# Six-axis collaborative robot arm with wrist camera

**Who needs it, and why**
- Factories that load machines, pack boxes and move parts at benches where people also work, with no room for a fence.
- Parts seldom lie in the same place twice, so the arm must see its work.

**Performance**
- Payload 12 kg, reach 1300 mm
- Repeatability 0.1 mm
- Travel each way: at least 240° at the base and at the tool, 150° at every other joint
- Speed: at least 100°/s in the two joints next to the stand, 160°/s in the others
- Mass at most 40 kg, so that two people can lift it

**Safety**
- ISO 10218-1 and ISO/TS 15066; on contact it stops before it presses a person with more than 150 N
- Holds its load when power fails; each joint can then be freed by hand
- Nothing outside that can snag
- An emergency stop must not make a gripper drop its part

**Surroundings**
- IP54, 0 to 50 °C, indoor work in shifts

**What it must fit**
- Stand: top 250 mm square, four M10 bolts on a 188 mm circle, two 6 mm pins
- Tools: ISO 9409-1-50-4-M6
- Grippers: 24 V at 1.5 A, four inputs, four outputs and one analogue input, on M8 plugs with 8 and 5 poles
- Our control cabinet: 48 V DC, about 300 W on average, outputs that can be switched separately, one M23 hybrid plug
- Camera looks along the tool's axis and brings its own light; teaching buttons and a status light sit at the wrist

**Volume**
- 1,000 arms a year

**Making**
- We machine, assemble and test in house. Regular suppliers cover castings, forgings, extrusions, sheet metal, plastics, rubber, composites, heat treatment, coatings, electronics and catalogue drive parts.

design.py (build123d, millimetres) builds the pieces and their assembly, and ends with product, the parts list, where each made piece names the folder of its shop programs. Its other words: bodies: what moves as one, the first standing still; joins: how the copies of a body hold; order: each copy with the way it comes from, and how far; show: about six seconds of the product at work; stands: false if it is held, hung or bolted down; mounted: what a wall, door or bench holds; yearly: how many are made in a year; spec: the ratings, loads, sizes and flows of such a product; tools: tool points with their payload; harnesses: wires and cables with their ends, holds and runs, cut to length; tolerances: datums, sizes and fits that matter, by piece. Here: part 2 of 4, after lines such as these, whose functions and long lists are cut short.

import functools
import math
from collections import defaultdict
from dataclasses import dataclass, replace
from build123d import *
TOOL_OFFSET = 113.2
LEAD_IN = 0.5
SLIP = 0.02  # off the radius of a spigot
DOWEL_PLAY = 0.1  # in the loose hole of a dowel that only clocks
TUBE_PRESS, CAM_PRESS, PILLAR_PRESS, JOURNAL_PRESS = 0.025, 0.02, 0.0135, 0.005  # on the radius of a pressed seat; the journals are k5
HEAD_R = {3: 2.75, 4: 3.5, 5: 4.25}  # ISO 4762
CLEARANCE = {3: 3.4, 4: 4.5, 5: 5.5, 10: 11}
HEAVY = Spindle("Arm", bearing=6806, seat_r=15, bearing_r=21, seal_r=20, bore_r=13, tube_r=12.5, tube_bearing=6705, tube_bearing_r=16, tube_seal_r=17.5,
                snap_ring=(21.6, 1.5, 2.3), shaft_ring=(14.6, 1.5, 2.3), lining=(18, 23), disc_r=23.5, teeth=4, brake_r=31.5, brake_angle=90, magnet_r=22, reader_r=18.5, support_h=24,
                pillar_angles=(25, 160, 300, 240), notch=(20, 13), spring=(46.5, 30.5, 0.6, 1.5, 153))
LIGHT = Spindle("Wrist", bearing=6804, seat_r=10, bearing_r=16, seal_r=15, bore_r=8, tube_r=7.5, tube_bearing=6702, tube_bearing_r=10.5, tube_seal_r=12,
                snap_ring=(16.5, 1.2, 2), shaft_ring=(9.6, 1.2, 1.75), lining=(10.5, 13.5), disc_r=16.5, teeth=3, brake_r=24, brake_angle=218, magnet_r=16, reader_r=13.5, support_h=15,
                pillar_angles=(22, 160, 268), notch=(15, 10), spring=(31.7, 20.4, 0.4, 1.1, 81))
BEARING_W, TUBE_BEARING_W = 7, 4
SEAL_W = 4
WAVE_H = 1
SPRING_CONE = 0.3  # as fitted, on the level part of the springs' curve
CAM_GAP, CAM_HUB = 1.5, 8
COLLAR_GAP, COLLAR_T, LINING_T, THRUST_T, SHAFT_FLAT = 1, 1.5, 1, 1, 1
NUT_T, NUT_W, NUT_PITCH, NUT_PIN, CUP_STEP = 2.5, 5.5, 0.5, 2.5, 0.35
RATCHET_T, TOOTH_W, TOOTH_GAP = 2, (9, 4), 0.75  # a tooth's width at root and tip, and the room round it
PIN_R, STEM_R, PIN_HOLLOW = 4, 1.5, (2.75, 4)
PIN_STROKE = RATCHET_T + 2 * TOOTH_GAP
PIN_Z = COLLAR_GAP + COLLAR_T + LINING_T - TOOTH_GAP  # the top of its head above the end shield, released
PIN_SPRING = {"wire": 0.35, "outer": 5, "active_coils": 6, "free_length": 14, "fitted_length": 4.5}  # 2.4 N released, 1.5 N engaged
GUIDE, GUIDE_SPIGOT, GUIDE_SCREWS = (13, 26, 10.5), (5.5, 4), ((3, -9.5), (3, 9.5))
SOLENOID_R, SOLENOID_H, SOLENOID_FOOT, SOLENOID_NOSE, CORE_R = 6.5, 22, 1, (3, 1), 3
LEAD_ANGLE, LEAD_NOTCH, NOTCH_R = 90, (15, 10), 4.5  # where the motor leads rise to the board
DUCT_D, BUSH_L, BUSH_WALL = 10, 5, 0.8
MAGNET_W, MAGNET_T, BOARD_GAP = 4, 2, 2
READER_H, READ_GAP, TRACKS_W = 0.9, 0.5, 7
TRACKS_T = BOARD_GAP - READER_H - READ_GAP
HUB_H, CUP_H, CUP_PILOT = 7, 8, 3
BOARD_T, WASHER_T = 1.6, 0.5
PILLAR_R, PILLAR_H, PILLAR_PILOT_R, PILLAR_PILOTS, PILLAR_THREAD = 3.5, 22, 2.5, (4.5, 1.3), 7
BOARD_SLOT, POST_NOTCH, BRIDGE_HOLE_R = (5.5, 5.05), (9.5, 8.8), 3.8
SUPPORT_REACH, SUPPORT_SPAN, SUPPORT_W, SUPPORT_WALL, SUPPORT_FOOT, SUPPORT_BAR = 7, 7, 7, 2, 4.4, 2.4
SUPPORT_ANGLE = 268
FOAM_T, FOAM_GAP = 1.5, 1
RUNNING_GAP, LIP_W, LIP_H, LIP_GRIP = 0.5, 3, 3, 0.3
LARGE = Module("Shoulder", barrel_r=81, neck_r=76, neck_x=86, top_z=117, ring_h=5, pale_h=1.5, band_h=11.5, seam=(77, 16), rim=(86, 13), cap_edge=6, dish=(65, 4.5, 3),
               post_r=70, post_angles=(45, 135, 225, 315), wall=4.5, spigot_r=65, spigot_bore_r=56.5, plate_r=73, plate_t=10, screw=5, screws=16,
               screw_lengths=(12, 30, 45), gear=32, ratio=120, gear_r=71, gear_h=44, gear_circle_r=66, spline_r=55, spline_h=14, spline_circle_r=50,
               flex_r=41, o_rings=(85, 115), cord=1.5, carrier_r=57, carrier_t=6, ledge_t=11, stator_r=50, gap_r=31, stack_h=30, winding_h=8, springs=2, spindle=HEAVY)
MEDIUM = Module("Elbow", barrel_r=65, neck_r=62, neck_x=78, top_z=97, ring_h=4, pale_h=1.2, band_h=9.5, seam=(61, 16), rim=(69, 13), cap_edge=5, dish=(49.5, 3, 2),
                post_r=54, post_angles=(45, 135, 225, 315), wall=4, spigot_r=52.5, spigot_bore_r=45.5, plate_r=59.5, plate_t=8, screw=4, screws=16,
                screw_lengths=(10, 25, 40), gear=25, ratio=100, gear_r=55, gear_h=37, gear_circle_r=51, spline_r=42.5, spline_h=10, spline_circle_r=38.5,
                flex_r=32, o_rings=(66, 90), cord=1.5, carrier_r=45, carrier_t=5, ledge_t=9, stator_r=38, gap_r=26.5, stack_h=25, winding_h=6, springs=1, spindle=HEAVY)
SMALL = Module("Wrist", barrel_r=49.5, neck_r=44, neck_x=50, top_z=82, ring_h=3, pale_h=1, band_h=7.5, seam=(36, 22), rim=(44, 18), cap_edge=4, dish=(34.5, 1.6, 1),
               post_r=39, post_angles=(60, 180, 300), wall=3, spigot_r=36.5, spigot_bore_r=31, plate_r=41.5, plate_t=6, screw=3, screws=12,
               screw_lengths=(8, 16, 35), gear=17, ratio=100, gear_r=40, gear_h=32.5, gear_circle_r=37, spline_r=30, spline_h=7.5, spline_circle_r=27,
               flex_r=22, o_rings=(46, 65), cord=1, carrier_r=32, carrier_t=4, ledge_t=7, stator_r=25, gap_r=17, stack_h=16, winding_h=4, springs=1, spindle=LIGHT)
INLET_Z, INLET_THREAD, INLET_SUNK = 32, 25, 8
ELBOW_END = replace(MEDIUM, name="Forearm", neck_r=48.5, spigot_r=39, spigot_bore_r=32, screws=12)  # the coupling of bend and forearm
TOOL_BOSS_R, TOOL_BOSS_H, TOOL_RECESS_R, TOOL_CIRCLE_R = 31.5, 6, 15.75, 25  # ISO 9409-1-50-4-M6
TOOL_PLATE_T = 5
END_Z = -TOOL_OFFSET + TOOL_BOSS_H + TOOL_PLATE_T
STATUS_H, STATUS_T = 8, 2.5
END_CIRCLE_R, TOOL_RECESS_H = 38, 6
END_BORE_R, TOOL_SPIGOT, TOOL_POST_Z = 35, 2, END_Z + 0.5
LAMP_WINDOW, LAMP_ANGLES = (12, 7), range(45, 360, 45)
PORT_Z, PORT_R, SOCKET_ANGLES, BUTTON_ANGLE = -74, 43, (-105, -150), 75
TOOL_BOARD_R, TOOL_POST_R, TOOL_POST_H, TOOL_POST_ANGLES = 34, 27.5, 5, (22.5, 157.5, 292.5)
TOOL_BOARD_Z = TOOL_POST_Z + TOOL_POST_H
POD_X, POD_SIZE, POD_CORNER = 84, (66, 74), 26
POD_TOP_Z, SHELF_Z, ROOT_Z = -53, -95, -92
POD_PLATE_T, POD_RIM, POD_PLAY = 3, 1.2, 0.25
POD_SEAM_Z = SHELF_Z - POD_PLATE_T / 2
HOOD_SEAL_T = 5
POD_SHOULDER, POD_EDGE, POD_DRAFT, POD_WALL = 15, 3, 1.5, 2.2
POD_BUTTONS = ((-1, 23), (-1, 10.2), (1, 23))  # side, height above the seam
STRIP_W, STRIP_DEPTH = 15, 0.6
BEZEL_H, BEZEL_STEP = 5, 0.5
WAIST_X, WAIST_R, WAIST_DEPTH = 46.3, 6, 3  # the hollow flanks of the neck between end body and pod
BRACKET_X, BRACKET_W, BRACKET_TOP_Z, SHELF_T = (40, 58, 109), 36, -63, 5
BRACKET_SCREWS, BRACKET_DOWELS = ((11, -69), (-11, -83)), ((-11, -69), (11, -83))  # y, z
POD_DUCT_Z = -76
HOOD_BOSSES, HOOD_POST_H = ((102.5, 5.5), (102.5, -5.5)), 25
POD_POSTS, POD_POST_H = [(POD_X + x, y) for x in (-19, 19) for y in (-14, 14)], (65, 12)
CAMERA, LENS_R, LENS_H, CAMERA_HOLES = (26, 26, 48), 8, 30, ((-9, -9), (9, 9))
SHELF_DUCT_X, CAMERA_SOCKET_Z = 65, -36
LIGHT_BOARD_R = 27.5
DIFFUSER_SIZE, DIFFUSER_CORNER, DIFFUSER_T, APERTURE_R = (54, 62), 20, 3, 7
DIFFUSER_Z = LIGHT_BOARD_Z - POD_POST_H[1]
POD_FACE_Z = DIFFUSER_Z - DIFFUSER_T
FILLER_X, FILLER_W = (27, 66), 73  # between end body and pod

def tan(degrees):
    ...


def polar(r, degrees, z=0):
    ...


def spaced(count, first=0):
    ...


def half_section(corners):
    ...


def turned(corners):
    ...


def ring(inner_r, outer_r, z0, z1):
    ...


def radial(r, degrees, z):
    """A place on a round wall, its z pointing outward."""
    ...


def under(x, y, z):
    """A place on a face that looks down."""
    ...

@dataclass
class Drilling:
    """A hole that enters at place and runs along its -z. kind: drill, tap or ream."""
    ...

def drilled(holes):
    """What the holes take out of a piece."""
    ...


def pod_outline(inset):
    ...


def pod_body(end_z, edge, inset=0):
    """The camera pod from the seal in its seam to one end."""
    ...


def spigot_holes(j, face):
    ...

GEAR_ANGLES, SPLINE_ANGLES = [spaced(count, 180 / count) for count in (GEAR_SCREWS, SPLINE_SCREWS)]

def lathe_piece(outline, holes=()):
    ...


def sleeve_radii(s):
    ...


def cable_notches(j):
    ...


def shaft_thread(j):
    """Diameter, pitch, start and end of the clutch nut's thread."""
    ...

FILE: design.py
# The brake's slip clutch, from the rear bearing upward: collar, lining, ratchet, lining, keyed thrust plate, disc springs, nut.
# The nut takes up whatever the stack strays: it is run down until the springs lie flat, backed off by SPRING_CONE, tried on a torque gauge
# and locked with wicking thread lock. The keyed plate keeps the slipping torque off it. With dry linings of friction 0.35, at shoulder, elbow and wrist:
#   the ratchet slips at 4.4, 2.2 and 0.68 N m, which is 530, 220 and 69 N m at the joint, and 460, 190 and 51 N m after 0.2 of wear;
#   the loaded arm asks 300, 135 and 33 N m at most, and the reducers bear 892, 369 and 110 N m for a moment.
def collar_outline(s):
    """z = 0 under the lining; it stands on the rear bearing's inner ring."""
    low, bore_r, rim_r = SMALL.rear_bearing_z + BEARING_W - SMALL.lining_z, s.seat_r + 0.05, s.lining[1]
    return [(bore_r, low, 0.3), (s.seat_r + 1.6, low), (s.seat_r + 1.6, -COLLAR_T), (rim_r, -COLLAR_T), (rim_r, 0, 0.2), (bore_r, 0, 0.3)]


def make_friction_collar(s):
    return lathe_piece(collar_outline(s))


def make_ratchet(s):
    """Few teeth, so that the pin has time to rise between two of them at full speed."""
    tip_r, (root_w, tip_w) = s.brake_r - STEM_R - TOOTH_GAP, TOOTH_W
    with BuildPart() as ratchet:
        with BuildSketch() as star:
            Circle(s.disc_r)
            with PolarLocations(0, s.teeth, 180 / s.teeth):
                Polygon((s.disc_r - 1, -root_w / 2), (tip_r, -tip_w / 2), (tip_r, tip_w / 2), (s.disc_r - 1, root_w / 2), align=None)
            fillet(star.vertices().filter_by(lambda v: abs(math.hypot(v.X, v.Y) - s.disc_r) < 0.01 and abs(v.Y) > 0.01), 1.5)
            fillet(star.vertices().filter_by(lambda v: math.hypot(v.X, v.Y) > tip_r), 0.3)
            Circle(s.seat_r + 0.15, mode=Mode.SUBTRACT)
        extrude(amount=RATCHET_T)
    return ratchet.part


def make_thrust_plate(s):
    with BuildPart() as plate:
        Cylinder(s.disc_r, THRUST_T, align=(Align.CENTER, Align.CENTER, Align.MIN))
        with BuildSketch():
            Circle(s.seat_r + 0.1)
            Rectangle(2 * (s.seat_r - SHAFT_FLAT + 0.1), 2 * s.disc_r, mode=Mode.INTERSECT)
        extrude(amount=THRUST_T, mode=Mode.SUBTRACT)
    return plate.part


def clutch_nut_outline(s, thread_depth=0):
    return [(s.seat_r - thread_depth, 0), (s.seat_r + NUT_W, 0, 0.3), (s.seat_r + NUT_W, NUT_T, 0.3), (s.seat_r - thread_depth, NUT_T)]


def clutch_nut_holes(s):
    """For a pin driver."""
    return [Drilling(Pos(polar(s.seat_r + NUT_W / 2, angle, NUT_T)), NUT_PIN, NUT_T) for angle in spaced(4, 45)]


def make_clutch_nut(s):
    return lathe_piece(clutch_nut_outline(s), clutch_nut_holes(s))


# The brake pin stands upright beside the ratchet; z = 0 on the end shield. Its spring lifts its head into the way of the teeth:
# pin and plunger weigh 8 g and rise 1.4 mm or more while one gap passes at full speed, and 0.95 mm catches.
# The solenoid presses it down, and so does a pen on the plunger's button, through the plugged hole in the cap: that frees the joint without power.
def brake_pin_outline(stock=0):
    low, top = PIN_SPRING["fitted_length"] - GUIDE_SPIGOT[1] - PIN_HOLLOW[1], GUIDE[2] - SOLENOID_NOSE[1] - 0.5
    head_r, stem_r = PIN_R - 2 * SLIP + stock, STEM_R - 2 * SLIP + stock
    return [(0, low), (head_r, low, 0.3), (head_r, PIN_Z, 0.1 + stock), (stem_r, PIN_Z), (stem_r, top, 0.3), (0, top)]


def make_brake_pin():
    """Drawn pressed down: the brake is released."""
    outline = brake_pin_outline()
    with BuildPart() as pin:
        revolve(half_section(outline), Axis.Z)
        with Locations((0, 0, outline[0][1])):
            Hole(*PIN_HOLLOW)
    return pin.part


def make_brake_spring():
    r = PIN_SPRING["outer"] / 2
    return ring(r - PIN_SPRING["wire"], r, 0, PIN_SPRING["fitted_length"])


def guide_holes():
    return [*[Drilling(Pos(x, y, GUIDE[2]), CLEARANCE[3], GUIDE[2]) for x, y in GUIDE_SCREWS], Drilling(under(0, 0, PIN_Z + PIN_STROKE), 2 * STEM_R, GUIDE[2] - PIN_Z - PIN_STROKE, "ream")]


def make_brake_guide():
    """It carries the pin below and above the teeth, and its spigot takes their blow into the end shield."""
    spigot_r, spigot_h = GUIDE_SPIGOT
    with BuildPart() as guide:
        Box(*GUIDE, align=(Align.CENTER, Align.CENTER, Align.MIN))
        revolve(half_section([(0, -spigot_h), (spigot_r - SLIP, -spigot_h, 0.3), (spigot_r - SLIP, 0), (0, 0)]), Axis.Z)
        add(ring(0, PIN_R, -spigot_h, PIN_Z + PIN_STROKE), mode=Mode.SUBTRACT)
        with Locations((-STEM_R, 0, PIN_Z)):
            Box(GUIDE[0], GUIDE[1], PIN_STROKE, align=(Align.MAX, Align.CENTER, Align.MIN), mode=Mode.SUBTRACT)
        with Locations((0, 0, GUIDE[2])):
            Hole(*SOLENOID_NOSE)
        add(drilled(guide_holes()), mode=Mode.SUBTRACT)
    return guide.part


def encoder_cup_outline(s):
    """It sits on the end of the rotor shaft, and carries the motor's magnet ring and the cable tube's bearing."""
    pilot_r, lip_r, seat_r, seat_z = s.magnet_r - MAGNET_W - SLIP, s.tube_r + 1.4, s.tube_bearing_r + SLIP / 2, CUP_H - TUBE_BEARING_W
    return [(s.seat_r - CUP_STEP, 0, 0.3), (s.magnet_r - 2, 0, LEAD_IN), (s.magnet_r - 2, CUP_H - MAGNET_T), (pilot_r, CUP_H - MAGNET_T), (pilot_r, CUP_H, 0.3), (seat_r, CUP_H, 0.3),
            (seat_r, seat_z), (lip_r, seat_z), (lip_r, CUP_PILOT), (s.seat_r - CUP_STEP, CUP_PILOT)]


def make_encoder_cup(s):
    return lathe_piece(encoder_cup_outline(s))


def encoder_hub_outline(s):
    """Its skirt passes the board and stands on the tube's bearing, which sets the read gap."""
    pilot_r, low = s.magnet_r - MAGNET_W - SLIP, -2 * BOARD_GAP - BOARD_T
    return [(s.tube_r, low, 0.3), (s.tube_r + 1, low), (s.tube_r + 1, 0), (pilot_r, 0, 0.3), (pilot_r, MAGNET_T), (s.magnet_r - 2, MAGNET_T), (s.magnet_r - 2, HUB_H, 0.3), (s.tube_r, HUB_H, 0.3)]


def encoder_hub_holes(s):
    return [Drilling(radial(s.magnet_r - 2, 0, (MAGNET_T + HUB_H) / 2), 3, s.magnet_r - s.tube_r - 1.5, "tap")]


def make_encoder_hub(s):
    return lathe_piece(encoder_hub_outline(s), encoder_hub_holes(s))


def support_section(s, inset):
    leg = SUPPORT_SPAN / 2
    with BuildSketch(Plane.XZ.offset(SUPPORT_W / 2 * (-1 if inset else 1))) as section:
        with BuildLine():
            Polyline((inset - leg, inset), (SUPPORT_REACH + leg - inset, inset), (SUPPORT_REACH + leg - inset, s.support_h - inset), (SUPPORT_REACH - leg + inset, s.support_h - inset),
                     (SUPPORT_REACH - leg + inset, SUPPORT_FOOT - inset), (inset - leg, SUPPORT_FOOT - inset), close=True)
        make_face()
        fillet(section.vertices().group_by(Axis.Y)[-1], 1.5)
    return section.sketch


def make_cable_support(s):
    """A screwed-down bridge for a cable tie, moulded on its side."""
    draft = SUPPORT_W * tan(0.6)
    with BuildPart() as support:
        loft([support_section(s, 0), support_section(s, draft)], ruled=True)
        for side in (1, -1):
            with BuildSketch(Plane.XZ.offset(side * SUPPORT_W / 2)):
                with Locations((SUPPORT_REACH, (s.support_h + SUPPORT_FOOT - SUPPORT_BAR) / 2)):
                    grow = draft * (1 - side)
                    SlotOverall(s.support_h - SUPPORT_FOOT - SUPPORT_BAR + grow, SUPPORT_SPAN - 2 * SUPPORT_WALL + grow, rotation=90)
        loft(ruled=True, mode=Mode.SUBTRACT)
        with BuildSketch():
            Circle(CLEARANCE[3] / 2)
        extrude(amount=SUPPORT_FOOT, mode=Mode.SUBTRACT)
    return support.part


def bridge_places(j):
    """One bridge stands by the cable tube, the other by the notch toward the neck; in the wrist it is turned aside, clear of the ratchet."""
    return [Rot(0, 0, SUPPORT_ANGLE) * Pos(j.spindle.magnet_r + 5 + SUPPORT_REACH, 0) * Rot(0, 0, 180),
            Pos(j.board_r - j.spindle.notch[1] - SUPPORT_SPAN / 2 - (j is SMALL), 0) * Rot(0, 0, -70 * (j is SMALL)) * Pos(-SUPPORT_REACH, 0)]


# The drive board carries both encoder readers, so nothing else bears on it. It stands on pillars of its own, pressed into the end shield
# that carries the rotor's bearing. Three of their pilots lie in radial slots, which centre and clock the board, warm or cold.
# The posts of the cap and of the cable bridges stand on the end shield too, and pass the board without touching it.
def pillar_places(j):
    return [Rot(0, 0, angle) * Pos(j.pillar_circle_r, 0) for angle in j.spindle.pillar_angles]


def pillar_outline():
    (foot, tip), foot_r = PILLAR_PILOTS, PILLAR_PILOT_R + PILLAR_PRESS
    return [(0, -foot), (foot_r, -foot, 0.3), (foot_r, 0), (PILLAR_R, 0), (PILLAR_R, PILLAR_H), (PILLAR_PILOT_R, PILLAR_H), (PILLAR_PILOT_R, PILLAR_H + tip, 0.3), (0, PILLAR_H + tip)]


def pillar_holes():
    return [Drilling(Pos(0, 0, PILLAR_H + PILLAR_PILOTS[1]), 3, PILLAR_THREAD, "tap", blind=True)]


def make_board_pillar():
    return lathe_piece(pillar_outline(), pillar_holes())


def make_drive_board(j):
    with BuildPart() as board:
        with BuildSketch():
            Circle(j.board_r)
            Circle(j.spindle.tube_r + 1 + RUNNING_GAP, mode=Mode.SUBTRACT)
            with Locations(polar(j.spindle.brake_r, j.spindle.brake_angle)):
                Circle(SOLENOID_R + 1, mode=Mode.SUBTRACT)
            add(cable_notches(j), mode=Mode.SUBTRACT)
            with Locations(*[Rot(0, 0, angle) * Pos(j.board_r, 0) for angle in j.post_angles]):
                RectangleRounded(2 * POST_NOTCH[1], POST_NOTCH[0], NOTCH_R, mode=Mode.SUBTRACT)
            with Locations(*bridge_places(j)):
                Circle(BRIDGE_HOLE_R, mode=Mode.SUBTRACT)
            with Locations(*pillar_places(j)[:3]):
                SlotOverall(*BOARD_SLOT, mode=Mode.SUBTRACT)
            for place in pillar_places(j)[3:]:
                with Locations(place):
                    Circle(BOARD_SLOT[0] / 2, mode=Mode.SUBTRACT)
        extrude(amount=BOARD_T)
    return board.part


# ================================================================ end module and camera pod
def end_body_outline():
    j = SMALL
    return [(END_BORE_R, END_Z, 0.3), (j.neck_r - STATUS_T - 0.1, END_Z, 0.3), (j.neck_r - STATUS_T - 0.1, END_Z + STATUS_H), (j.neck_r, END_Z + STATUS_H), (j.neck_r, j.out_z, 0.3),
            (j.spigot_r - SLIP, j.out_z), (j.spigot_r - SLIP, j.out_z + j.spigot_h, LEAD_IN), (j.spigot_bore_r, j.out_z + j.spigot_h, 0.3), (j.spigot_bore_r, j.out_z - 1), (END_BORE_R, j.out_z - 5)]


def on_flat(x, y, z):
    return Pos(x, y, z) * Rot(0, 90, 0)


def end_body_holes():
    wall = PORT_R - END_BORE_R + 1
    return [*spigot_holes(SMALL, Pos(0, 0, SMALL.out_z)),
            *[Drilling(under(*polar(END_CIRCLE_R, angle, END_Z)), 3, 6.5, "tap", blind=True) for angle in spaced(8, 22.5)],
            Drilling(under(END_CIRCLE_R, 0, END_Z), 3, 6.5, "ream", blind=True),
            *[Drilling(radial(PORT_R, angle, PORT_Z), 8, wall, "tap", spot=14, fine=0.5) for angle in SOCKET_ANGLES],
            Drilling(radial(PORT_R, BUTTON_ANGLE, PORT_Z), 10, wall, "tap", spot=14, fine=0.75),
            *[Drilling(on_flat(BRACKET_X[0], y, z), 4, wall, "tap") for y, z in BRACKET_SCREWS],
            *[Drilling(on_flat(BRACKET_X[0], y, z), 3, 4.5, "ream", blind=True) for y, z in BRACKET_DOWELS],
            Drilling(on_flat(BRACKET_X[0], 0, POD_DUCT_Z), DUCT_D, wall - 2)]


def make_end_body():
    with BuildPart() as body:
        revolve(half_section(end_body_outline()), Axis.Z)
        with Locations((BRACKET_X[0], 0, ROOT_Z - 0.2)):
            Box(10, 60, BRACKET_TOP_Z - ROOT_Z + 0.4, align=(Align.MIN, Align.CENTER, Align.MIN), mode=Mode.SUBTRACT)
        with Locations(*[Rot(0, 0, angle) * Pos(END_CIRCLE_R, 0, END_Z) for angle in LAMP_ANGLES]):
            Box(14, *LAMP_WINDOW, align=(Align.CENTER, Align.CENTER, Align.MIN), mode=Mode.SUBTRACT)  # the status lamps shine through these
        add(drilled(end_body_holes()), mode=Mode.SUBTRACT)
    return body.part


def make_status_ring():
    r, draft = SMALL.neck_r, STATUS_H * tan(1)
    return lathe_piece([(r - STATUS_T + draft, 0), (r - draft, 0), (r, STATUS_H - 0.1), (r - STATUS_T, STATUS_H - 0.1)])


def tool_flange_outline():
    face, plate, pilot_r = -TOOL_OFFSET, END_Z - TOOL_PLATE_T, END_BORE_R - SLIP
    return [(0, face + TOOL_RECESS_H), (TOOL_RECESS_R, face + TOOL_RECESS_H), (TOOL_RECESS_R, face, LEAD_IN), (TOOL_BOSS_R, face, LEAD_IN), (TOOL_BOSS_R, plate),
            (SMALL.neck_r - 0.5, plate, 1.5), (SMALL.neck_r - 0.5, END_Z), (pilot_r, END_Z), (pilot_r, END_Z + TOOL_SPIGOT, 0.3), (0, END_Z + TOOL_SPIGOT)]


def tool_flange_holes():
    return [*[Drilling(under(*polar(TOOL_CIRCLE_R, angle, -TOOL_OFFSET)), 6, 8, "tap", blind=True) for angle in spaced(4, 45)],  # ISO 9409-1-50-4-M6
            Drilling(under(TOOL_CIRCLE_R, 0, -TOOL_OFFSET), 6, 7, "ream", blind=True),
            *[Drilling(under(*polar(END_CIRCLE_R, angle, END_Z - TOOL_PLATE_T)), CLEARANCE[3], TOOL_PLATE_T, sink=6.72) for angle in spaced(8, 22.5)],
            Drilling(Pos(END_CIRCLE_R, 0, END_Z), 3 + DOWEL_PLAY, TOOL_PLATE_T, "ream"),
            *[Drilling(Pos(polar(TOOL_POST_R, angle, TOOL_POST_Z)), 3, 6, "tap", blind=True, spot=8) for angle in TOOL_POST_ANGLES]]


def make_tool_flange():
    return lathe_piece(tool_flange_outline(), tool_flange_holes())


def tool_support():
    """The bridge for bus and camera cable stands under the tool board's first screw."""
    return Pos(polar(TOOL_POST_R, TOOL_POST_ANGLES[0], TOOL_BOARD_Z + BOARD_T)) * Rot(0, 0, 145)


def make_tool_board():
    with BuildPart() as board:
        with BuildSketch():
            Circle(TOOL_BOARD_R)
            with Locations(*[polar(TOOL_POST_R, angle) for angle in TOOL_POST_ANGLES]):
                Circle(1.6, mode=Mode.SUBTRACT)
        extrude(amount=BOARD_T)
    return board.part


def bracket_holes():
    root, back, _ = BRACKET_X
    shelf = SHELF_Z + SHELF_T
    at_root = lambda y, z: Pos(root, y, z) * Rot(0, -90, 0)
    return [*[Drilling(at_root(y, z), CLEARANCE[4], back - root) for y, z in BRACKET_SCREWS],
            *[Drilling(at_root(y, z), d, 5, "ream", blind=True) for (y, z), d in zip(BRACKET_DOWELS, (3, 3 + DOWEL_PLAY))],  # one locates, the other only clocks
            Drilling(at_root(0, POD_DUCT_Z), DUCT_D, back - root),
            Drilling(under(SHELF_DUCT_X, 0, SHELF_Z), DUCT_D, SHELF_T),
            *[Drilling(under(x, y, SHELF_Z), 3, shelf - SHELF_Z, "tap") for x, y in POD_POSTS],
            *[Drilling(under(x, y, SHELF_Z), CLEARANCE[3], SHELF_T) for x, y in (*HOOD_BOSSES, *[(POD_X + x, y) for x, y in CAMERA_HOLES])]]


def bracket_outline():
    root, back, tip = BRACKET_X
    return [(root, ROOT_Z), (root + 6, ROOT_Z), (root + 9, SHELF_Z), (tip, SHELF_Z), (tip, SHELF_Z + SHELF_T), (back, SHELF_Z + SHELF_T), (back, BRACKET_TOP_Z), (root, BRACKET_TOP_Z)]


def make_camera_bracket():
    with BuildPart() as bracket:
        extrude(half_section(bracket_outline()), amount=BRACKET_W / 2, both=True)
        with Locations(*[(WAIST_X, side * (BRACKET_W / 2 - WAIST_DEPTH + WAIST_R), SHELF_Z) for side in (1, -1)]):
            Cylinder(WAIST_R, BRACKET_TOP_Z - SHELF_Z, align=(Align.CENTER, Align.CENTER, Align.MIN), mode=Mode.SUBTRACT)
        add(drilled(bracket_holes()), mode=Mode.SUBTRACT)
    return bracket.part


def on_strip(side, height):
    """A place on the floor of the hood's button strip; z points out, y up the hood."""
    return Pos(POD_X, side * POD_SIZE[1] / 2, POD_SEAM_Z) * Rot(0, 0, 90 + 90 * side) * Rot(90 - POD_DRAFT, 0, 0) * Pos(0, height, -STRIP_DEPTH)


def hood_strip(side, reach=5):
    """The sunk strip on one side, with its button holes."""
    with BuildPart() as strip:
        for out in (0, reach):
            with BuildSketch(Plane(Pos(0, side * out, 0) * on_strip(side, 25.5))):
                SlotCenterToCenter(30.6, STRIP_W + 2 * out * tan(1), rotation=90)
        loft(ruled=True)
        for height in [height for where, height in POD_BUTTONS if where == side]:
            with BuildSketch(Plane(on_strip(side, height))):
                Circle(5.2)
            extrude(amount=POD_WALL, dir=(0, -side, 0))
    return strip.part


def hood_outside():
    """The two strips run on over the crown."""
    floor_z, start_z = POD_TOP_Z - STRIP_DEPTH, POD_TOP_Z - POD_SHOULDER - 2
    half = lambda z: POD_SIZE[1] / 2 - STRIP_DEPTH + 0.1 - (z - POD_SEAM_Z) * tan(POD_DRAFT)
    with BuildPart() as outside:
        add(pod_body(POD_TOP_Z, POD_SHOULDER))
        with BuildSketch(Plane.YZ.offset(POD_X)) as band:
            with Locations((0, start_z)):
                Rectangle(POD_SIZE[1] + 4, 2 * POD_SHOULDER, align=(Align.CENTER, Align.MIN))
            Polygon((-half(start_z), start_z), (half(start_z), start_z), (half(floor_z), floor_z), (-half(floor_z), floor_z), align=None, mode=Mode.SUBTRACT)
            fillet(band.vertices().group_by(Axis.Y)[1], POD_SHOULDER - STRIP_DEPTH)
        extrude(amount=STRIP_W / 2 - 0.2, both=True, mode=Mode.SUBTRACT)
    return outside.part


def pod_rebate(way, spare=0):
    """Where hood (1) or sleeve (-1) goes over the edge of the pod plate."""
    with BuildPart() as rebate:
        with BuildSketch(Plane(Pos(POD_X, 0, POD_SEAM_Z + way * FOAM_GAP / 2))):
            add(pod_outline(POD_RIM))
        extrude(amount=way * ((POD_PLATE_T - FOAM_GAP) / 2 + spare))
    return rebate.part


def make_pod_plate():
    """It centres hood and sleeve and takes a knock on them into the bracket"""
    with BuildPart() as plate:
        with BuildSketch():
            add(pod_outline(POD_RIM + POD_PLAY))
            with Locations(*[(x - POD_X, y) for x, y in POD_POSTS]):
                Circle(CLEARANCE[3] / 2, mode=Mode.SUBTRACT)
        extrude(amount=POD_PLATE_T)
        with BuildSketch() as window:
            Rectangle(CAMERA[0] + 1.5, CAMERA[1] + 1.5)
            Rectangle(2 * (POD_X - SHELF_DUCT_X) + DUCT_D + 1, 18)
            fillet(window.vertices(), 1.5)
        extrude(amount=POD_PLATE_T, mode=Mode.SUBTRACT)
    return plate.part


def make_hood_seal():
    """A foam saddle on the bracket, which the hood's notch squeezes by a quarter to a third"""
    height = BRACKET_TOP_Z - SHELF_Z
    with BuildPart() as seal:
        with BuildSketch():
            Trapezoid(BRACKET_W + 7.4, height + FOAM_T, 86.3, align=(Align.CENTER, Align.MIN))
            Rectangle(BRACKET_W, 2 * height, mode=Mode.SUBTRACT)
        extrude(amount=HOOD_SEAL_T)
    return seal.part


def hood_room(reach=15):
    """The inside, with the notch for the bracket and two bosses for inserts."""
    boss_z, rim_z = SHELF_Z + SHELF_T + HOOD_POST_H, POD_SEAM_Z + FOAM_GAP / 2
    notch_h = BRACKET_TOP_Z + FOAM_GAP - rim_z
    with BuildPart() as room:
        add([pod_body(POD_TOP_Z, POD_SHOULDER, POD_WALL), pod_rebate(1, 0.4)])
        with BuildSketch(Plane.YZ.offset(BRACKET_X[1] + 4)):
            with Locations((0, rim_z)):
                Trapezoid(BRACKET_W + 2 * (FOAM_GAP + notch_h * tan(3)), notch_h, 87, align=(Align.CENTER, Align.MIN))
        extrude(amount=-reach)
        with BuildSketch(Plane.XY.offset(boss_z)):
            with Locations(*HOOD_BOSSES):
                Circle(3.7)
        extrude(amount=12, taper=-1, mode=Mode.SUBTRACT)
        with Locations(*[(x, y, boss_z) for x, y in HOOD_BOSSES]):
            Cylinder(2, 8, align=(Align.CENTER, Align.CENTER, Align.MIN))
    return room.part


def make_camera_hood():
    with BuildPart() as hood:
        add(hood_outside())
        add([hood_room(), hood_strip(-1), hood_strip(1)], mode=Mode.SUBTRACT)
    return hood.part


def sleeve_recess():
    """The seat of the diffuser, and the opening behind it."""
    with BuildPart() as recess:
        with BuildSketch(Plane(under(POD_X, 0, DIFFUSER_Z + FOAM_GAP))):
            RectangleRounded(DIFFUSER_SIZE[0] + 0.5, DIFFUSER_SIZE[1] + 0.5, DIFFUSER_CORNER + 0.25)
        extrude(amount=DIFFUSER_T + FOAM_GAP + 1, taper=-1)
        with BuildSketch(Plane(Pos(POD_X, 0, DIFFUSER_Z + FOAM_GAP))):
            RectangleRounded(DIFFUSER_SIZE[0] - 4, DIFFUSER_SIZE[1] - 4, DIFFUSER_CORNER - 2)
        extrude(amount=POD_WALL, taper=1)
    return recess.part


def sleeve_outside():
    """Its front steps in to a bezel."""
    return pod_body(POD_FACE_Z + BEZEL_H, BEZEL_STEP / 2) + pod_body(POD_FACE_Z - BEZEL_STEP, POD_EDGE, BEZEL_STEP)


def sleeve_room():
    return pod_body(DIFFUSER_Z + FOAM_GAP, POD_EDGE, POD_WALL) + pod_rebate(-1)


def make_camera_sleeve():
    with BuildPart() as sleeve:
        add(sleeve_outside())
        add([sleeve_room(), sleeve_recess()], mode=Mode.SUBTRACT)
    return sleeve.part


def make_diffuser():
    with BuildPart() as diffuser:
        with BuildSketch():
            RectangleRounded(*DIFFUSER_SIZE, DIFFUSER_CORNER)
            Circle(APERTURE_R, mode=Mode.SUBTRACT)
            with Locations(*[(x - POD_X, y) for x, y in POD_POSTS]):
                Circle(CLEARANCE[3] / 2 + 0.1, mode=Mode.SUBTRACT)
        extrude(amount=DIFFUSER_T)
    return diffuser.part


def make_pod_filler():
    """It closes the gap between end body and pod, and straddles the bracket from below."""
    low = END_Z - TOOL_PLATE_T
    with BuildPart() as filler:
        with BuildSketch(Plane.XY.offset(low)):
            with Locations((FILLER_X[0], 0)):
                Rectangle(FILLER_X[1] - FILLER_X[0], FILLER_W, align=(Align.MIN, Align.CENTER))
            Circle(SMALL.neck_r + 0.1, mode=Mode.SUBTRACT)
            with Locations((POD_X, 0)):
                RectangleRounded(POD_SIZE[0] + 1, POD_SIZE[1] + 1, POD_CORNER + 0.5, mode=Mode.SUBTRACT)
        extrude(amount=BRACKET_TOP_Z - low)
        with Locations((BRACKET_X[0] - 2, 0, SHELF_Z - 0.3)):
            Box(30, BRACKET_W + 0.6, 50, align=(Align.MIN, Align.CENTER, Align.MIN), mode=Mode.SUBTRACT)
    return filler.part


def make_light_board():
    with BuildPart() as board:
        with BuildSketch():
            Circle(LIGHT_BOARD_R)
            Circle(LENS_R + 1.5, mode=Mode.SUBTRACT)
            with Locations(*[(x - POD_X, y) for x, y in POD_POSTS]):
                Circle(1.6, mode=Mode.SUBTRACT)
        extrude(amount=BOARD_T)
    return board.part


# ================================================================ bought parts, to catalogue sizes
def brim_holes(j):
    return [Drilling(Pos(polar(j.gear_circle_r, angle, j.brim_z)), CLEARANCE[j.screw], j.gear_h) for angle in GEAR_ANGLES]


def raceway(j, play):
    """The vee of the crossed roller bearing, from below to above."""
    middle, depth, r = j.brim_z - (j.gear_h - j.spline_h + 3) / 2, j.screw, j.spline_r + play
    return [(r, middle - depth), (r + depth, middle), (r, middle + depth)]


def make_flexspline(j):
    return lathe_piece([(j.flex_r - 0.6, j.spline_z + 1), (j.flex_r, j.spline_z + 1), (j.flex_r, j.brim_z - 1.6), (j.spline_r + 1, j.brim_z - 1.6), (j.spline_r + 1, j.brim_z - 3),
                        (j.gear_r - SLIP, j.brim_z - 3), (j.gear_r - SLIP, j.brim_z, LEAD_IN), (j.spline_r + 1, j.brim_z), (j.spline_r + 1, j.brim_z - 1), (j.flex_r - 0.6, j.brim_z - 1)], brim_holes(j))


def make_outer_race(j):
    low, top = j.spline_z + j.spline_h, j.brim_z - 3
    return lathe_piece([(j.gear_r - SLIP, top), (j.gear_r - SLIP, low, LEAD_IN), (j.spline_r + 0.05, low), *raceway(j, 0.05), (j.spline_r + 0.05, top)], brim_holes(j))


def inner_race_holes(j):
    """The screws of the output flange pass the circular spline and clamp it to these threads."""
    return [Drilling(under(*polar(j.spline_circle_r, angle, j.spline_z + j.spline_h)), j.screw, 3 * j.screw, "tap") for angle in SPLINE_ANGLES]


def make_inner_race(j):
    low, top = j.spline_z + j.spline_h, j.brim_z - 3.5
    return lathe_piece([(j.flex_r + 1.5, top), (j.flex_r + 1.5, low), (j.spline_r, low), *raceway(j, 0), (j.spline_r, top)], inner_race_holes(j))


def make_circular_spline(j):
    top = j.spline_z + j.spline_h
    return lathe_piece([(j.flex_r + 0.1, j.spline_z), (j.spline_r - SLIP, j.spline_z, LEAD_IN), (j.spline_r - SLIP, top), (j.flex_r + 0.1, top)],
                       [Drilling(Pos(polar(j.spline_circle_r, angle, top)), CLEARANCE[j.screw], j.spline_h) for angle in SPLINE_ANGLES])


def make_wave_generator(j):
    """Oval cam and thin bearing, drawn round; the hub is bored for the rotor shaft and the cable tube's seal"""
    bore_r, seal_r, rim_r, low, top = j.spindle.seat_r - 0.5, j.spindle.tube_seal_r, j.flex_r - 0.7, j.spline_z + CAM_GAP, j.spline_z + j.spline_h
    return lathe_piece([(seal_r, low, 0.3), (rim_r, low, 0.3), (rim_r, top, 0.3), (rim_r - 5, top), (rim_r - 5, low + 4), (seal_r + 3, low + 4), (seal_r + 3, low + 6), (bore_r + 3, low + 8),
                        (bore_r + 3, top + CAM_HUB), (bore_r, top + CAM_HUB, 0.15), (bore_r, low + SEAL_W), (seal_r, low + SEAL_W)])


def make_stator(j):
    top, inner, outer = j.stack_z + j.stack_h, j.gap_r + 1, j.stator_r - 2
    return lathe_piece([(j.gap_r, j.stack_z), (inner, j.stack_z), (inner, j.stack_z - j.winding_h, 1), (outer, j.stack_z - j.winding_h, 1), (outer, j.stack_z), (j.stator_r, j.stack_z, 0.3),
                        (j.stator_r, top), (outer, top), (outer, top + j.winding_h, 1), (inner, top + j.winding_h, 1), (inner, top), (j.gap_r, top)])


def make_rotor(j):
    bore_r, top = j.spindle.seat_r + 2, j.stack_z + j.stack_h
    return lathe_piece([(bore_r, j.stack_z), (j.gap_r - 0.5, j.stack_z), (j.gap_r - 0.5, top), (bore_r, top, 0.3)])


def ball_track(r, width):
    depth = width / 7
    return [(r, width / 2 - depth), (r + depth, width / 2), (r, width / 2 + depth)]


def rotor_bearing(s):
    """Radii of the bore, of the inner ring and of the outside, and the width."""
    return s.seat_r, s.seat_r + 1.9, s.bearing_r, BEARING_W


def tube_bearing(s):
    return s.tube_r, s.tube_r + 1.1, s.tube_bearing_r, TUBE_BEARING_W


def make_bearing_inner(bore_r, ring_r, _, width):
    return lathe_piece([(bore_r, 0, 0.3), (ring_r, 0), *ball_track(ring_r, width), (ring_r, width), (bore_r, width, 0.3)])


def make_bearing_outer(_, ring_r, outer_r, width):
    return lathe_piece([(ring_r + 0.1, 0), (outer_r, 0, 0.3), (outer_r, width, 0.3), (ring_r + 0.1, width), *ball_track(ring_r + 0.05, width)[::-1]])


def make_lip_seal(shaft_r, seat_r):
    return lathe_piece([(shaft_r, 0.5), (shaft_r + 1, 0.5), (shaft_r + 1.5, SEAL_W - 1.2), (seat_r - 1, SEAL_W - 1.2), (seat_r - 1, 0), (seat_r + 0.1, 0),
                        (seat_r + 0.1, SEAL_W, 0.4), (shaft_r + 0.8, SEAL_W), (shaft_r - 0.2, 1)])


def make_lining(s):
    return ring(*s.lining, 0, LINING_T)


def open_ring(outer_r, thickness, width):
    """A snap ring, as it sits in its groove."""
    with BuildPart() as clip:
        with BuildSketch():
            Circle(outer_r)
            Circle(outer_r - width, mode=Mode.SUBTRACT)
            Rectangle(2 * outer_r, 6, align=(Align.MIN, Align.CENTER), mode=Mode.SUBTRACT)
        extrude(amount=thickness)
    return clip.part


def make_snap_ring(s):
    return open_ring(*s.snap_ring)


def make_shaft_snap_ring(s):
    floor_r, thickness, width = s.shaft_ring
    return open_ring(floor_r + width, thickness, width)


def make_o_ring(bore, cord):
    with BuildPart() as o_ring:
        Torus((bore + cord) / 2, cord / 2)
    return o_ring.part


def make_wave_washer(s):
    return ring(s.bearing_r - 2.5, s.bearing_r - 0.3, 0, WAVE_H)  # drawn flat, at its fitted height


def make_disc_spring(s):
    """Drawn at its fitted height."""
    outer_r, inner_r, t = s.spring[0] / 2, s.spring[1] / 2, s.spring[2]
    return turned([(inner_r, SPRING_CONE), (outer_r, 0), (outer_r, t), (inner_r, SPRING_CONE + t)])

def make_encoder_ring(s):
    """Its face carries the master track outside and the nonius track, with one pole pair less, inside."""
    bore_r, inner_r, outer_r, face = s.magnet_r - MAGNET_W, s.reader_r - TRACKS_W / 2, s.reader_r + TRACKS_W / 2, MAGNET_T + TRACKS_T
    return lathe_piece([(bore_r, 0, 0.3), (s.magnet_r, 0), (outer_r, MAGNET_T), (outer_r, face), (inner_r, face), (inner_r, MAGNET_T), (bore_r, MAGNET_T)])


def plunger_outline(play=0, stroke=0):
    """Push rod, core and tail; z = 0 on the brake guide."""
    rod_r, core_r, tail_r, low, shoulder = STEM_R - 0.2 + 4 * play, CORE_R + play, CORE_R - 1 + play, -SOLENOID_NOSE[1] - 0.5, SOLENOID_H - 1 - PIN_STROKE + stroke
    return [(0, low), (rod_r, low), (rod_r, 6), (core_r, 6), (core_r, shoulder), (tail_r, shoulder), (tail_r, SOLENOID_H + 2), (0, SOLENOID_H + 2)]


def make_solenoid():
    with BuildPart() as solenoid:
        with BuildSketch():
            RectangleRounded(GUIDE[0] + 0.4, GUIDE[1], 2)
            with Locations(*GUIDE_SCREWS):
                Circle(CLEARANCE[3] / 2, mode=Mode.SUBTRACT)
        extrude(amount=SOLENOID_FOOT)
        add([ring(0, SOLENOID_R, 0, SOLENOID_H), ring(0, SOLENOID_NOSE[0] - 0.05, 0.2 - SOLENOID_NOSE[1], 0)])
        revolve(half_section(plunger_outline(0.1, PIN_STROKE + 0.3)), Axis.Z, mode=Mode.SUBTRACT)
    return solenoid.part


def make_plunger():
    """Drawn pulled in. The button on its tail is the hand release."""
    *body, (tail_r, top), _ = plunger_outline()
    return lathe_piece([*body, (tail_r, top), (5, top), (5, top + 1.5, 0.5), (0, top + 1.5)])


@functools.cache
def make_screw(standard, d, length):
    r, head_r = d / 2, HEAD_R[d]
    head, top, key = {"ISO4762": ([(r, 0), (head_r, 0), (head_r, d, d / 10)], d, 0.8 * d),
                      "ISO10642": ([(r, -0.62 * d), (1.12 * d, 0)], 0, 0.63 * d),
                      "ISO7380": ([(r, 0), (0.95 * d, 0), (0.95 * d, 0.08 * d), (0.8 * d, 0.32 * d), (0.45 * d, 0.55 * d)], 0.55 * d, 0.65 * d),
                      "ISO7380-2": ([(r, 0), (1.15 * d, 0), (1.15 * d, 0.2 * d), (0.87 * d, 0.2 * d), (0.45 * d, 0.55 * d)], 0.55 * d, 0.65 * d),
                      "ISO4026": ([(r, 0)], 0, 0.5 * d)}[standard]
    with BuildPart() as screw:
        revolve(half_section([(0, -length), (r, -length, 0.12 * d), *head, (0, top)]), Axis.Z)
        with BuildSketch(Plane.XY.offset(top)):
            RegularPolygon(key / 2, 6, major_radius=False)
        extrude(amount=-0.4 * d, mode=Mode.SUBTRACT)
    return screw.part


def make_dowel(d):
    return lathe_piece([(0, 0), (d / 2, 0, d / 10), (d / 2, 3 * d, d / 10), (0, 3 * d)])


def make_nut(d, flats, height):
    with BuildPart() as nut:
        with BuildSketch():
            RegularPolygon(flats / 2, 6, major_radius=False)
            Circle(d / 2, mode=Mode.SUBTRACT)
        extrude(amount=height)
    return nut.part


#  material, across flats, length of the stud; the steel ones carry the caps
STEEL_POST, LIGHT_POST = ("free-cutting steel 11SMnPb30", 6, 8), ("aluminium 6061-T6", 5, 5)
POD_POST, BRIDGE_POST = (*LIGHT_POST[:2], 8), (LIGHT_POST[0], 6, 4.5)
standoff_depth = lambda height: min(height - 0.8, 7.5)


def make_standoff(height, kind):
    _, across, stud = kind
    with BuildPart() as standoff:
        with BuildSketch():
            RegularPolygon(across / 2, 6, major_radius=False, rotation=30)
        extrude(amount=height)
        Cylinder(1.5, stud, align=(Align.CENTER, Align.CENTER, Align.MAX))
        with Locations((0, 0, height)):
            Hole(1.5, standoff_depth(height))
    return standoff.part


BUTTON_L, SOCKET_L, SOCKET_COLLAR, INLET_L, INLET_BARREL = 12, 12, 5, 14, 17


def make_button():
    return lathe_piece([(0, -BUTTON_L), (5, -BUTTON_L, LEAD_IN), (5, 0), (6, 0), (6, 1.5, 0.8), (4, 1.5), (4, 0.8), (3.6, 0.8), (3.6, 2, 0.4), (0, 2)])


def make_tool_socket():
    return lathe_piece([(0, -SOCKET_L), (4, -SOCKET_L, LEAD_IN), (4, 0), (5.5, 0), (5.5, SOCKET_COLLAR, 0.3), (4, SOCKET_COLLAR), (4, 0.8), (0, 0.8)])  # M8 x 1, IEC 61076-2-104


def make_dust_cap():
    with BuildPart() as cap:
        with BuildSketch(Plane.XY.offset(SOCKET_COLLAR)):
            RegularPolygon(6, 6, major_radius=False)
        extrude(amount=2)
        add(ring(0, 4, 1.4, SOCKET_COLLAR))
        with Locations((0, 0, SOCKET_COLLAR + 2)):
            Box(9, 1.2, 2, mode=Mode.SUBTRACT)
    return cap.part


def make_base_socket():
    """M23 receptacle: the plug's nut runs on the M23 x 1 thread of its barrel."""
    face = INLET_BARREL - 3
    with BuildPart() as socket:
        revolve(half_section([(0, -INLET_L), (INLET_THREAD / 2, -INLET_L, 1), (INLET_THREAD / 2, 0), (15, 0), (15, 3, LEAD_IN), (11.5, 3), (11.5, INLET_BARREL, LEAD_IN),
                              (10, INLET_BARREL), (10, 4), (8.5, 4), (8.5, face), (0, face)]), Axis.Z)
        with Locations((0, 0, face)):
            Hole(1.5, 8)
            with PolarLocations(5.5, 8):
                Hole(1, 8)
    return socket.part


def camera_holes():
    return [Drilling(Pos(x, y, 0), 3, 6, "tap") for x, y in CAMERA_HOLES]


def make_camera():
    with BuildPart() as camera:
        with BuildSketch():
            RectangleRounded(*CAMERA[:2], 2)
        extrude(amount=-CAMERA[2])
        front = -CAMERA[2] - LENS_H
        revolve(half_section([(0, front + 1), (LENS_R - 3, front + 1), (LENS_R - 2, front), (LENS_R, front, LEAD_IN), (LENS_R, -CAMERA[2]), (0, -CAMERA[2])]), Axis.Z)
        add(drilled(camera_holes()), mode=Mode.SUBTRACT)
        with Locations((-CAMERA[0] / 2, 0, CAMERA_SOCKET_Z)):
            Box(2, 4, 4, mode=Mode.SUBTRACT)  # U.FL socket
    return camera.part


def make_window():
    return ring(0, APERTURE_R + 3, 0, 1)


def make_sponge_ring(size, corner):
    """Drawn at its free thickness, just inside a rounded outline."""
    with BuildPart() as cord:
        with BuildSketch(mode=Mode.PRIVATE) as middle:
            RectangleRounded(size[0] - FOAM_T, size[1] - FOAM_T, corner - FOAM_T / 2)
        path = middle.wire()
        with BuildSketch(Plane(path @ 0, z_dir=path % 0)):
            Circle(FOAM_T / 2)
        sweep(path=path)
    return cord.part


def make_cable_bush():
    return ring(DUCT_D / 2 - BUSH_WALL, DUCT_D / 2 - 2 * SLIP, -BUSH_L, 0)


def make_washer():
    return ring(1.6, 3.5, 0, WASHER_T)


def make_insert():
    return ring(1.5, 2, -6, 0)


# ================================================================ the list of pieces
GREY, PALE, SILVER = "#616163", "#c4c6c8", "#c3c8cc"
CAST, BAR = "aluminium A356", "aluminium 6061-T6"
#            reducer: flexspline, outer race, inner race, circular spline, wave generator; stator, rotor
CATALOGUE_GRAMS = {LARGE: (230, 1150, 790, 420, 350, 950, 350), MEDIUM: (140, 540, 320, 170, 140, 440, 190), SMALL: (60, 270, 130, 65, 45, 120, 48)}
#                 motor watts, motor N m, lasting N m, peak N m, degrees a second
RATINGS = {LARGE: (750, 3, 281, 459, 120), MEDIUM: (550, 1.75, 140, 204, 180), SMALL: (150, 0.5, 35, 54, 180)}
# The lasting torque is within the reducer's limit for average torque and within motor x ratio x 0.8. The peak is the reducer's
# repeated peak
TOOL_NETS = {"Digital tool socket": ("TOOL_24V", "IN1", "IN2", "IN3", "OUT1", "OUT2", "OUT3", "GND"), "Tool socket": ("TOOL_24V", "IN4", "OUT4", "AIN", "GND")}
PIECES = {}


def made(name, material, finish, **more):
    PIECES[name] = {"folder": name.lower().replace(" ", "_"), "material": material, "finish": finish, **more}


def bought(name, what, **more):
    PIECES[name] = {"bought": what, **more}
    return name


def xyz(vector):
    return [round(v, 4) for v in vector]


def point(frame, x=0, y=0, z=0):
    return xyz((frame * Pos(x, y, z)).position)


def way(frame, x=0, y=0, z=1):
    return [round(v, 7) for v in ((frame * Pos(x, y, z)).position - frame.position).normalized()]


def thread(male, d, pitch, z0, z1):
    return {"male": male, "d": d, "pitch": pitch, "from": [0, 0, z0], "to": [0, 0, z1]}


def tapped(holes):
    return [{"male": False, "d": h.d, "pitch": h.pitch, "from": point(h.place), "to": point(h.place, z=-h.depth)} for h in holes]


def screw(standard, d, length):
    kind = {"ISO4762": "Cap screw", "ISO10642": "Countersunk screw", "ISO7380": "Button head screw", "ISO4026": "Set screw"}[standard]
    return bought(f"{kind} M{d}x{length}" + (", nylon patch" if standard == "ISO7380" else ", thread lock"), f"{standard} M{d}x{length}", finish="blackened steel")


def flange_screw(length):
    return bought(f"Flange screw M3x{length}, nylon patch", f"button head screw with collar, ISO 7380-2, M3 x {length}", material="bolt steel 23MnB4", finish="blackened steel",
                  threads=[thread(True, 3, 0.5, 0, -length)])


def dowel(d):
    """m6 in a reamed hole, drawn at its nominal size and shut in by the mating piece"""
    return bought(f"Dowel {d}x{3 * d}", f"ISO2338 {d}x{3 * d}")


def standoff(height, kind):
    material, across, stud = kind
    return bought(f"Standoff M3x{height:g}", f"hexagon standoff M3 x {height:g}, {across} across flats, male-female, with locking patch", material=material, finish="nickel",
                  threads=[thread(True, 3, 0.5, 0, -stud), thread(False, 3, 0.5, height, height - standoff_depth(height))])


def list_pieces():
    made("Base", CAST, f"{SILVER} paint")
    made("Base cover", "aluminium 5052-H32", "aluminium")
    made("Base gasket", "foam", "black rubber")  # closed cells
    made("Upper arm", CAST, f"{GREY} paint")
    made("Elbow bend", CAST, f"{SILVER} paint")
    made("Forearm", CAST, f"{GREY} paint")
    made("End body", BAR, "anodised aluminium")
    made("Tool flange", BAR, "anodised aluminium")
    made("Status ring", "PC", "#dfe6ee plastic")
    made("Camera bracket", BAR, "anodised aluminium")
    made("Pod plate", "aluminium 5052-H32", "aluminium")
    made("Hood seal", "foam", "black rubber")  # closed cells
    made("Camera hood", "PC-ABS", f"{SILVER} paint")
    made("Camera sleeve", "PC-ABS", f"{SILVER} paint")
    made("Diffuser", "acrylic", "white plastic")
    made("Tool board", "FR4", "green")
    made("Light board", "FR4", "white")
    made("Brake guide", "aluminium 7075-T6", "anodised aluminium")
    made("Brake pin", "tool steel O1", "steel")
    made("Brake spring", "spring steel", "steel")
    made("Board pillar", BAR, "aluminium")
    made("Pod filler", "foam", "grey rubber")  # moulded, with a closed skin
    made("Release plug", "rubber EPDM", f"{GREY} rubber")
    for j in (LARGE, MEDIUM, ELBOW_END, SMALL):
        made(f"{j.name} band", "rubber EPDM", f"{GREY} rubber")
    for j in (LARGE, MEDIUM, SMALL):
        made(f"{j.name} housing", CAST, f"{GREY} paint")
        made(f"{j.name} cap", "PC-ABS", "#4f4e50 plastic")
        made(f"{j.name} trim", "rubber EPDM", f"{PALE} rubber")  # 40 Shore A
        made(f"{j.name} joint ring", "rubber EPDM", f"{PALE} rubber")
        made(f"{j.name} output flange", BAR, "anodised aluminium")
        made(f"{j.name} cable tube", BAR, "anodised aluminium")
        made(f"{j.name} output seal", "rubber NBR", "black rubber")
        made(f"{j.name} motor carrier", BAR, "aluminium")
        made(f"{j.name} end shield", BAR, "aluminium")
        made(f"{j.name} rotor shaft", "alloy steel 42CrMo4", "steel", threads=[thread(True, *shaft_thread(j))])
        made(f"{j.name} drive board", "FR4", "green")
        for name, bore in zip(("flange", "carrier"), j.o_rings):
            bought(f"{j.name} {name} O-ring", f"ORING {bore}x{j.cord}", material="rubber NBR", finish="black rubber")
        series = "SHF" if j is SMALL else "SHG"  # SHG is the high-torque series
        gear = f"strain wave reducer size {j.gear}, {j.ratio}:1, hat type with crossed roller bearing ({series}-{j.gear}-{j.ratio}-2SO)"
        motor = f"frameless servo motor {2 * j.stator_r} x {j.stack_h}, 48 V {RATINGS[j][0]} W {RATINGS[j][1]} N m"
        for part, grams in zip(("flexspline", "crossed roller outer ring", "crossed roller inner ring", "circular spline", "wave generator", "stator", "rotor"), CATALOGUE_GRAMS[j]):
            bought(f"{j.name} {part}", motor if part in ("stator", "rotor") else gear, grams=grams, finish="copper" if part == "stator" else "steel")
        PIECES[f"{j.name} crossed roller inner ring"]["threads"] = tapped(inner_race_holes(j))
    for s in (HEAVY, LIGHT):
        bore = 2 * s.seat_r
        made(f"{s.name} tube guard", "PA6", "black plastic")
        made(f"{s.name} friction collar", "steel C45", "blackened steel")
        made(f"{s.name} brake ratchet", "steel C45", "blackened steel")
        made(f"{s.name} thrust plate", "stainless spring steel 301", "stainless steel")
        made(f"{s.name} clutch nut", "steel C45", "blackened steel", threads=[thread(False, bore, NUT_PITCH, 0, NUT_T)])
        made(f"{s.name} seal sleeve", "bearing steel 100Cr6", "steel")
        made(f"{s.name} encoder cup", BAR, "aluminium")
        made(f"{s.name} encoder hub", BAR, "aluminium")
        made(f"{s.name} cable support", "PA6", "black plastic")
        for part, share in (("inner", 0.3), ("outer", 0.55)):
            bought(f"Bearing {s.bearing} {part} ring", f"ball bearing {s.bearing}-2Z C3, {bore} x {2 * s.bearing_r} x {BEARING_W}", grams=round(share * bore), finish="steel")
            bought(f"Bearing {s.tube_bearing} {part} ring", f"ball bearing {s.tube_bearing}-2RS, {2 * s.tube_r:g} x {2 * s.tube_bearing_r:g} x {TUBE_BEARING_W}", grams=round(share * bore / 4), finish="steel")
        bought(f"{s.name} tube seal", f"rotary shaft seal {2 * sleeve_radii(s)[1]:g} x {2 * s.tube_seal_r:g} x {SEAL_W}", material="rubber NBR", finish="black rubber")
        bought(f"{s.name} friction lining", f"friction washer {2 * s.lining[1]:g} x {2 * s.lining[0]:g} x {LINING_T}, moulded and ground, friction 0.35 dry", material="phenolic laminate", finish="#5a4632 plastic")
        bought(f"{s.name} snap ring", f"snap ring for a bore, SB {2 * s.bearing_r} x {s.snap_ring[1]}", material="spring steel", finish="blackened steel", flexible=True)
        bought(f"{s.name} shaft snap ring", f"snap ring for a shaft, SW {bore} x {s.shaft_ring[1]}", material="spring steel", finish="blackened steel", flexible=True)
        bought(f"{s.name} lip seal", f"rotary shaft seal {bore} x {2 * s.seal_r} x {SEAL_W}", material="rubber NBR", finish="black rubber")
        bought(f"{s.name} wave washer", f"wave washer for a {2 * s.bearing_r} mm bearing, free height 2", material="spring steel", grams=1)
        bought(f"{s.name} disc spring", "disc spring, series K, {} x {} x {}, free height {}, {} N".format(*s.spring), material="spring steel")
        bought(f"{s.name} encoder ring", f"absolute encoder magnet ring {2 * s.reader_r + TRACKS_W:g} x {2 * s.reader_r - TRACKS_W:g} x {MAGNET_T + TRACKS_T:g}, nonius tracks of 32 and 31 pole pairs, bonded NdFeB 0.68 T",
               finish="#33302e plastic", grams=round(s.magnet_r / 3))
    for part, grams in (("solenoid", 18), ("plunger", 5)):
        bought(f"Brake {part}", "tubular push solenoid 13 x 22 with flange and hand button, 48 V, 3 N at 3.5 mm for 0.1 s, holds 4 N on 1.5 W", finish="zinc steel", grams=grams)
    bought("Base socket", "M23 hybrid panel socket with leads: 2 poles of 30 A, 6 of 3 A, 1 coaxial, earthed shell", finish="nickel", grams=70,
           threads=[thread(True, INLET_THREAD, 1.5, 0, -INLET_L)])
    bought("Push button", "vandal-proof push button M10 with leads, 24 V 0.1 A, IP65", finish="stainless steel", grams=5, threads=[thread(True, 10, 0.75, 0, -BUTTON_L)])
    bought("Button nut", "panel nut M10x0.75, 12 across flats", material="brass C360", finish="nickel", threads=[thread(False, 10, 0.75, 0, 2)])
    for name, nets in TOOL_NETS.items():
        bought(name, f"M8 panel socket with leads, {len(nets)} poles, 30 V 1.5 A", finish="nickel", grams=4, threads=[thread(True, 8, 0.5, 0, -SOCKET_L), thread(False, 8, 1, SOCKET_COLLAR, 0.8)])
    bought("Dust cap", "screw plug for an M8 socket", material="PA6", finish="black plastic", threads=[thread(True, 8, 1, SOCKET_COLLAR, 1.4)])
    bought("Camera", "5 megapixel autofocus colour camera, GMSL2 with power over coax, 12 V 1.5 W", finish="black plastic", grams=70, threads=tapped(camera_holes()))
    bought("Camera window", "coated glass disc 20 x 1", material="glass", finish="clear")
    for name, bore in (("Pod seam seal", 70), ("Diffuser seal", 60)):
        bought(name, f"ring of closed-cell sponge cord {bore} x {FOAM_T}", material="foam", finish="grey rubber")
    bought("Cable bush", f"nylon cable bush {DUCT_D} x {BUSH_L}", material="PA6", finish="black plastic")
    bought("Insert", "INSERT M3x6")


# ================================================================ where each copy stands, what holds it, and in which order it goes in
PLACES, BODIES, JOINS = defaultdict(list), defaultdict(list), []
LINKS = ("base", "shoulder", "upper arm", "forearm", "wrist 1", "wrist 2", "end module")
CASE_LINKS = ("shoulder", "upper arm", "upper arm", "forearm", "wrist 1", "wrist 2")
OUTPUT_LINKS = ("base", "shoulder", "forearm", "wrist 1", "wrist 2", "end module")


def copy(name, place, body):
    PLACES[name].append(place)
    BODIES[body].append(f"{name}-{len(PLACES[name])}")
    return BODIES[body][-1]


def copies(name, piece):
    return [place * piece for place in PLACES[name]]


class Bench:
    """The steps that build one group."""

    def __init__(self, name=None):
        self.name, self.steps = name, []

    def put(self, names, source=None, travel=200):
        self.steps.append({"put": list(names), **({"from": source, "travel": travel} if source else {})})

    def fit(self, name, place, body, source=None, join=None, travel=200):
        new = copy(name, place, body)
        self.put([new], source, travel)
        if join:
            JOINS.append([new, *join])
        return new

    def drive(self, name, places, body, travel=60):
        """Fasteners go in along their own axes, parallel ones in one step."""
        sets = defaultdict(list)
        for place in places:
            sets[tuple(round(v, 5) for v in way(place))].append(copy(name, place, body))
        for source, names in sets.items():
            self.put(names, list(source), travel)
        return [name for names in sets.values() for name in names]

    def bring(self, group, source=None, travel=200):
        self.steps.append({"group": group.name, "steps": group.steps})
        self.put(["@" + group.name], source, travel)

    def stretch(self, name, place, body):
        self.steps.append({"put": [copy(name, place, body)], "in_place": "opened"})  # a closed rubber ring, stretched into its groove
        return BODIES[body][-1]
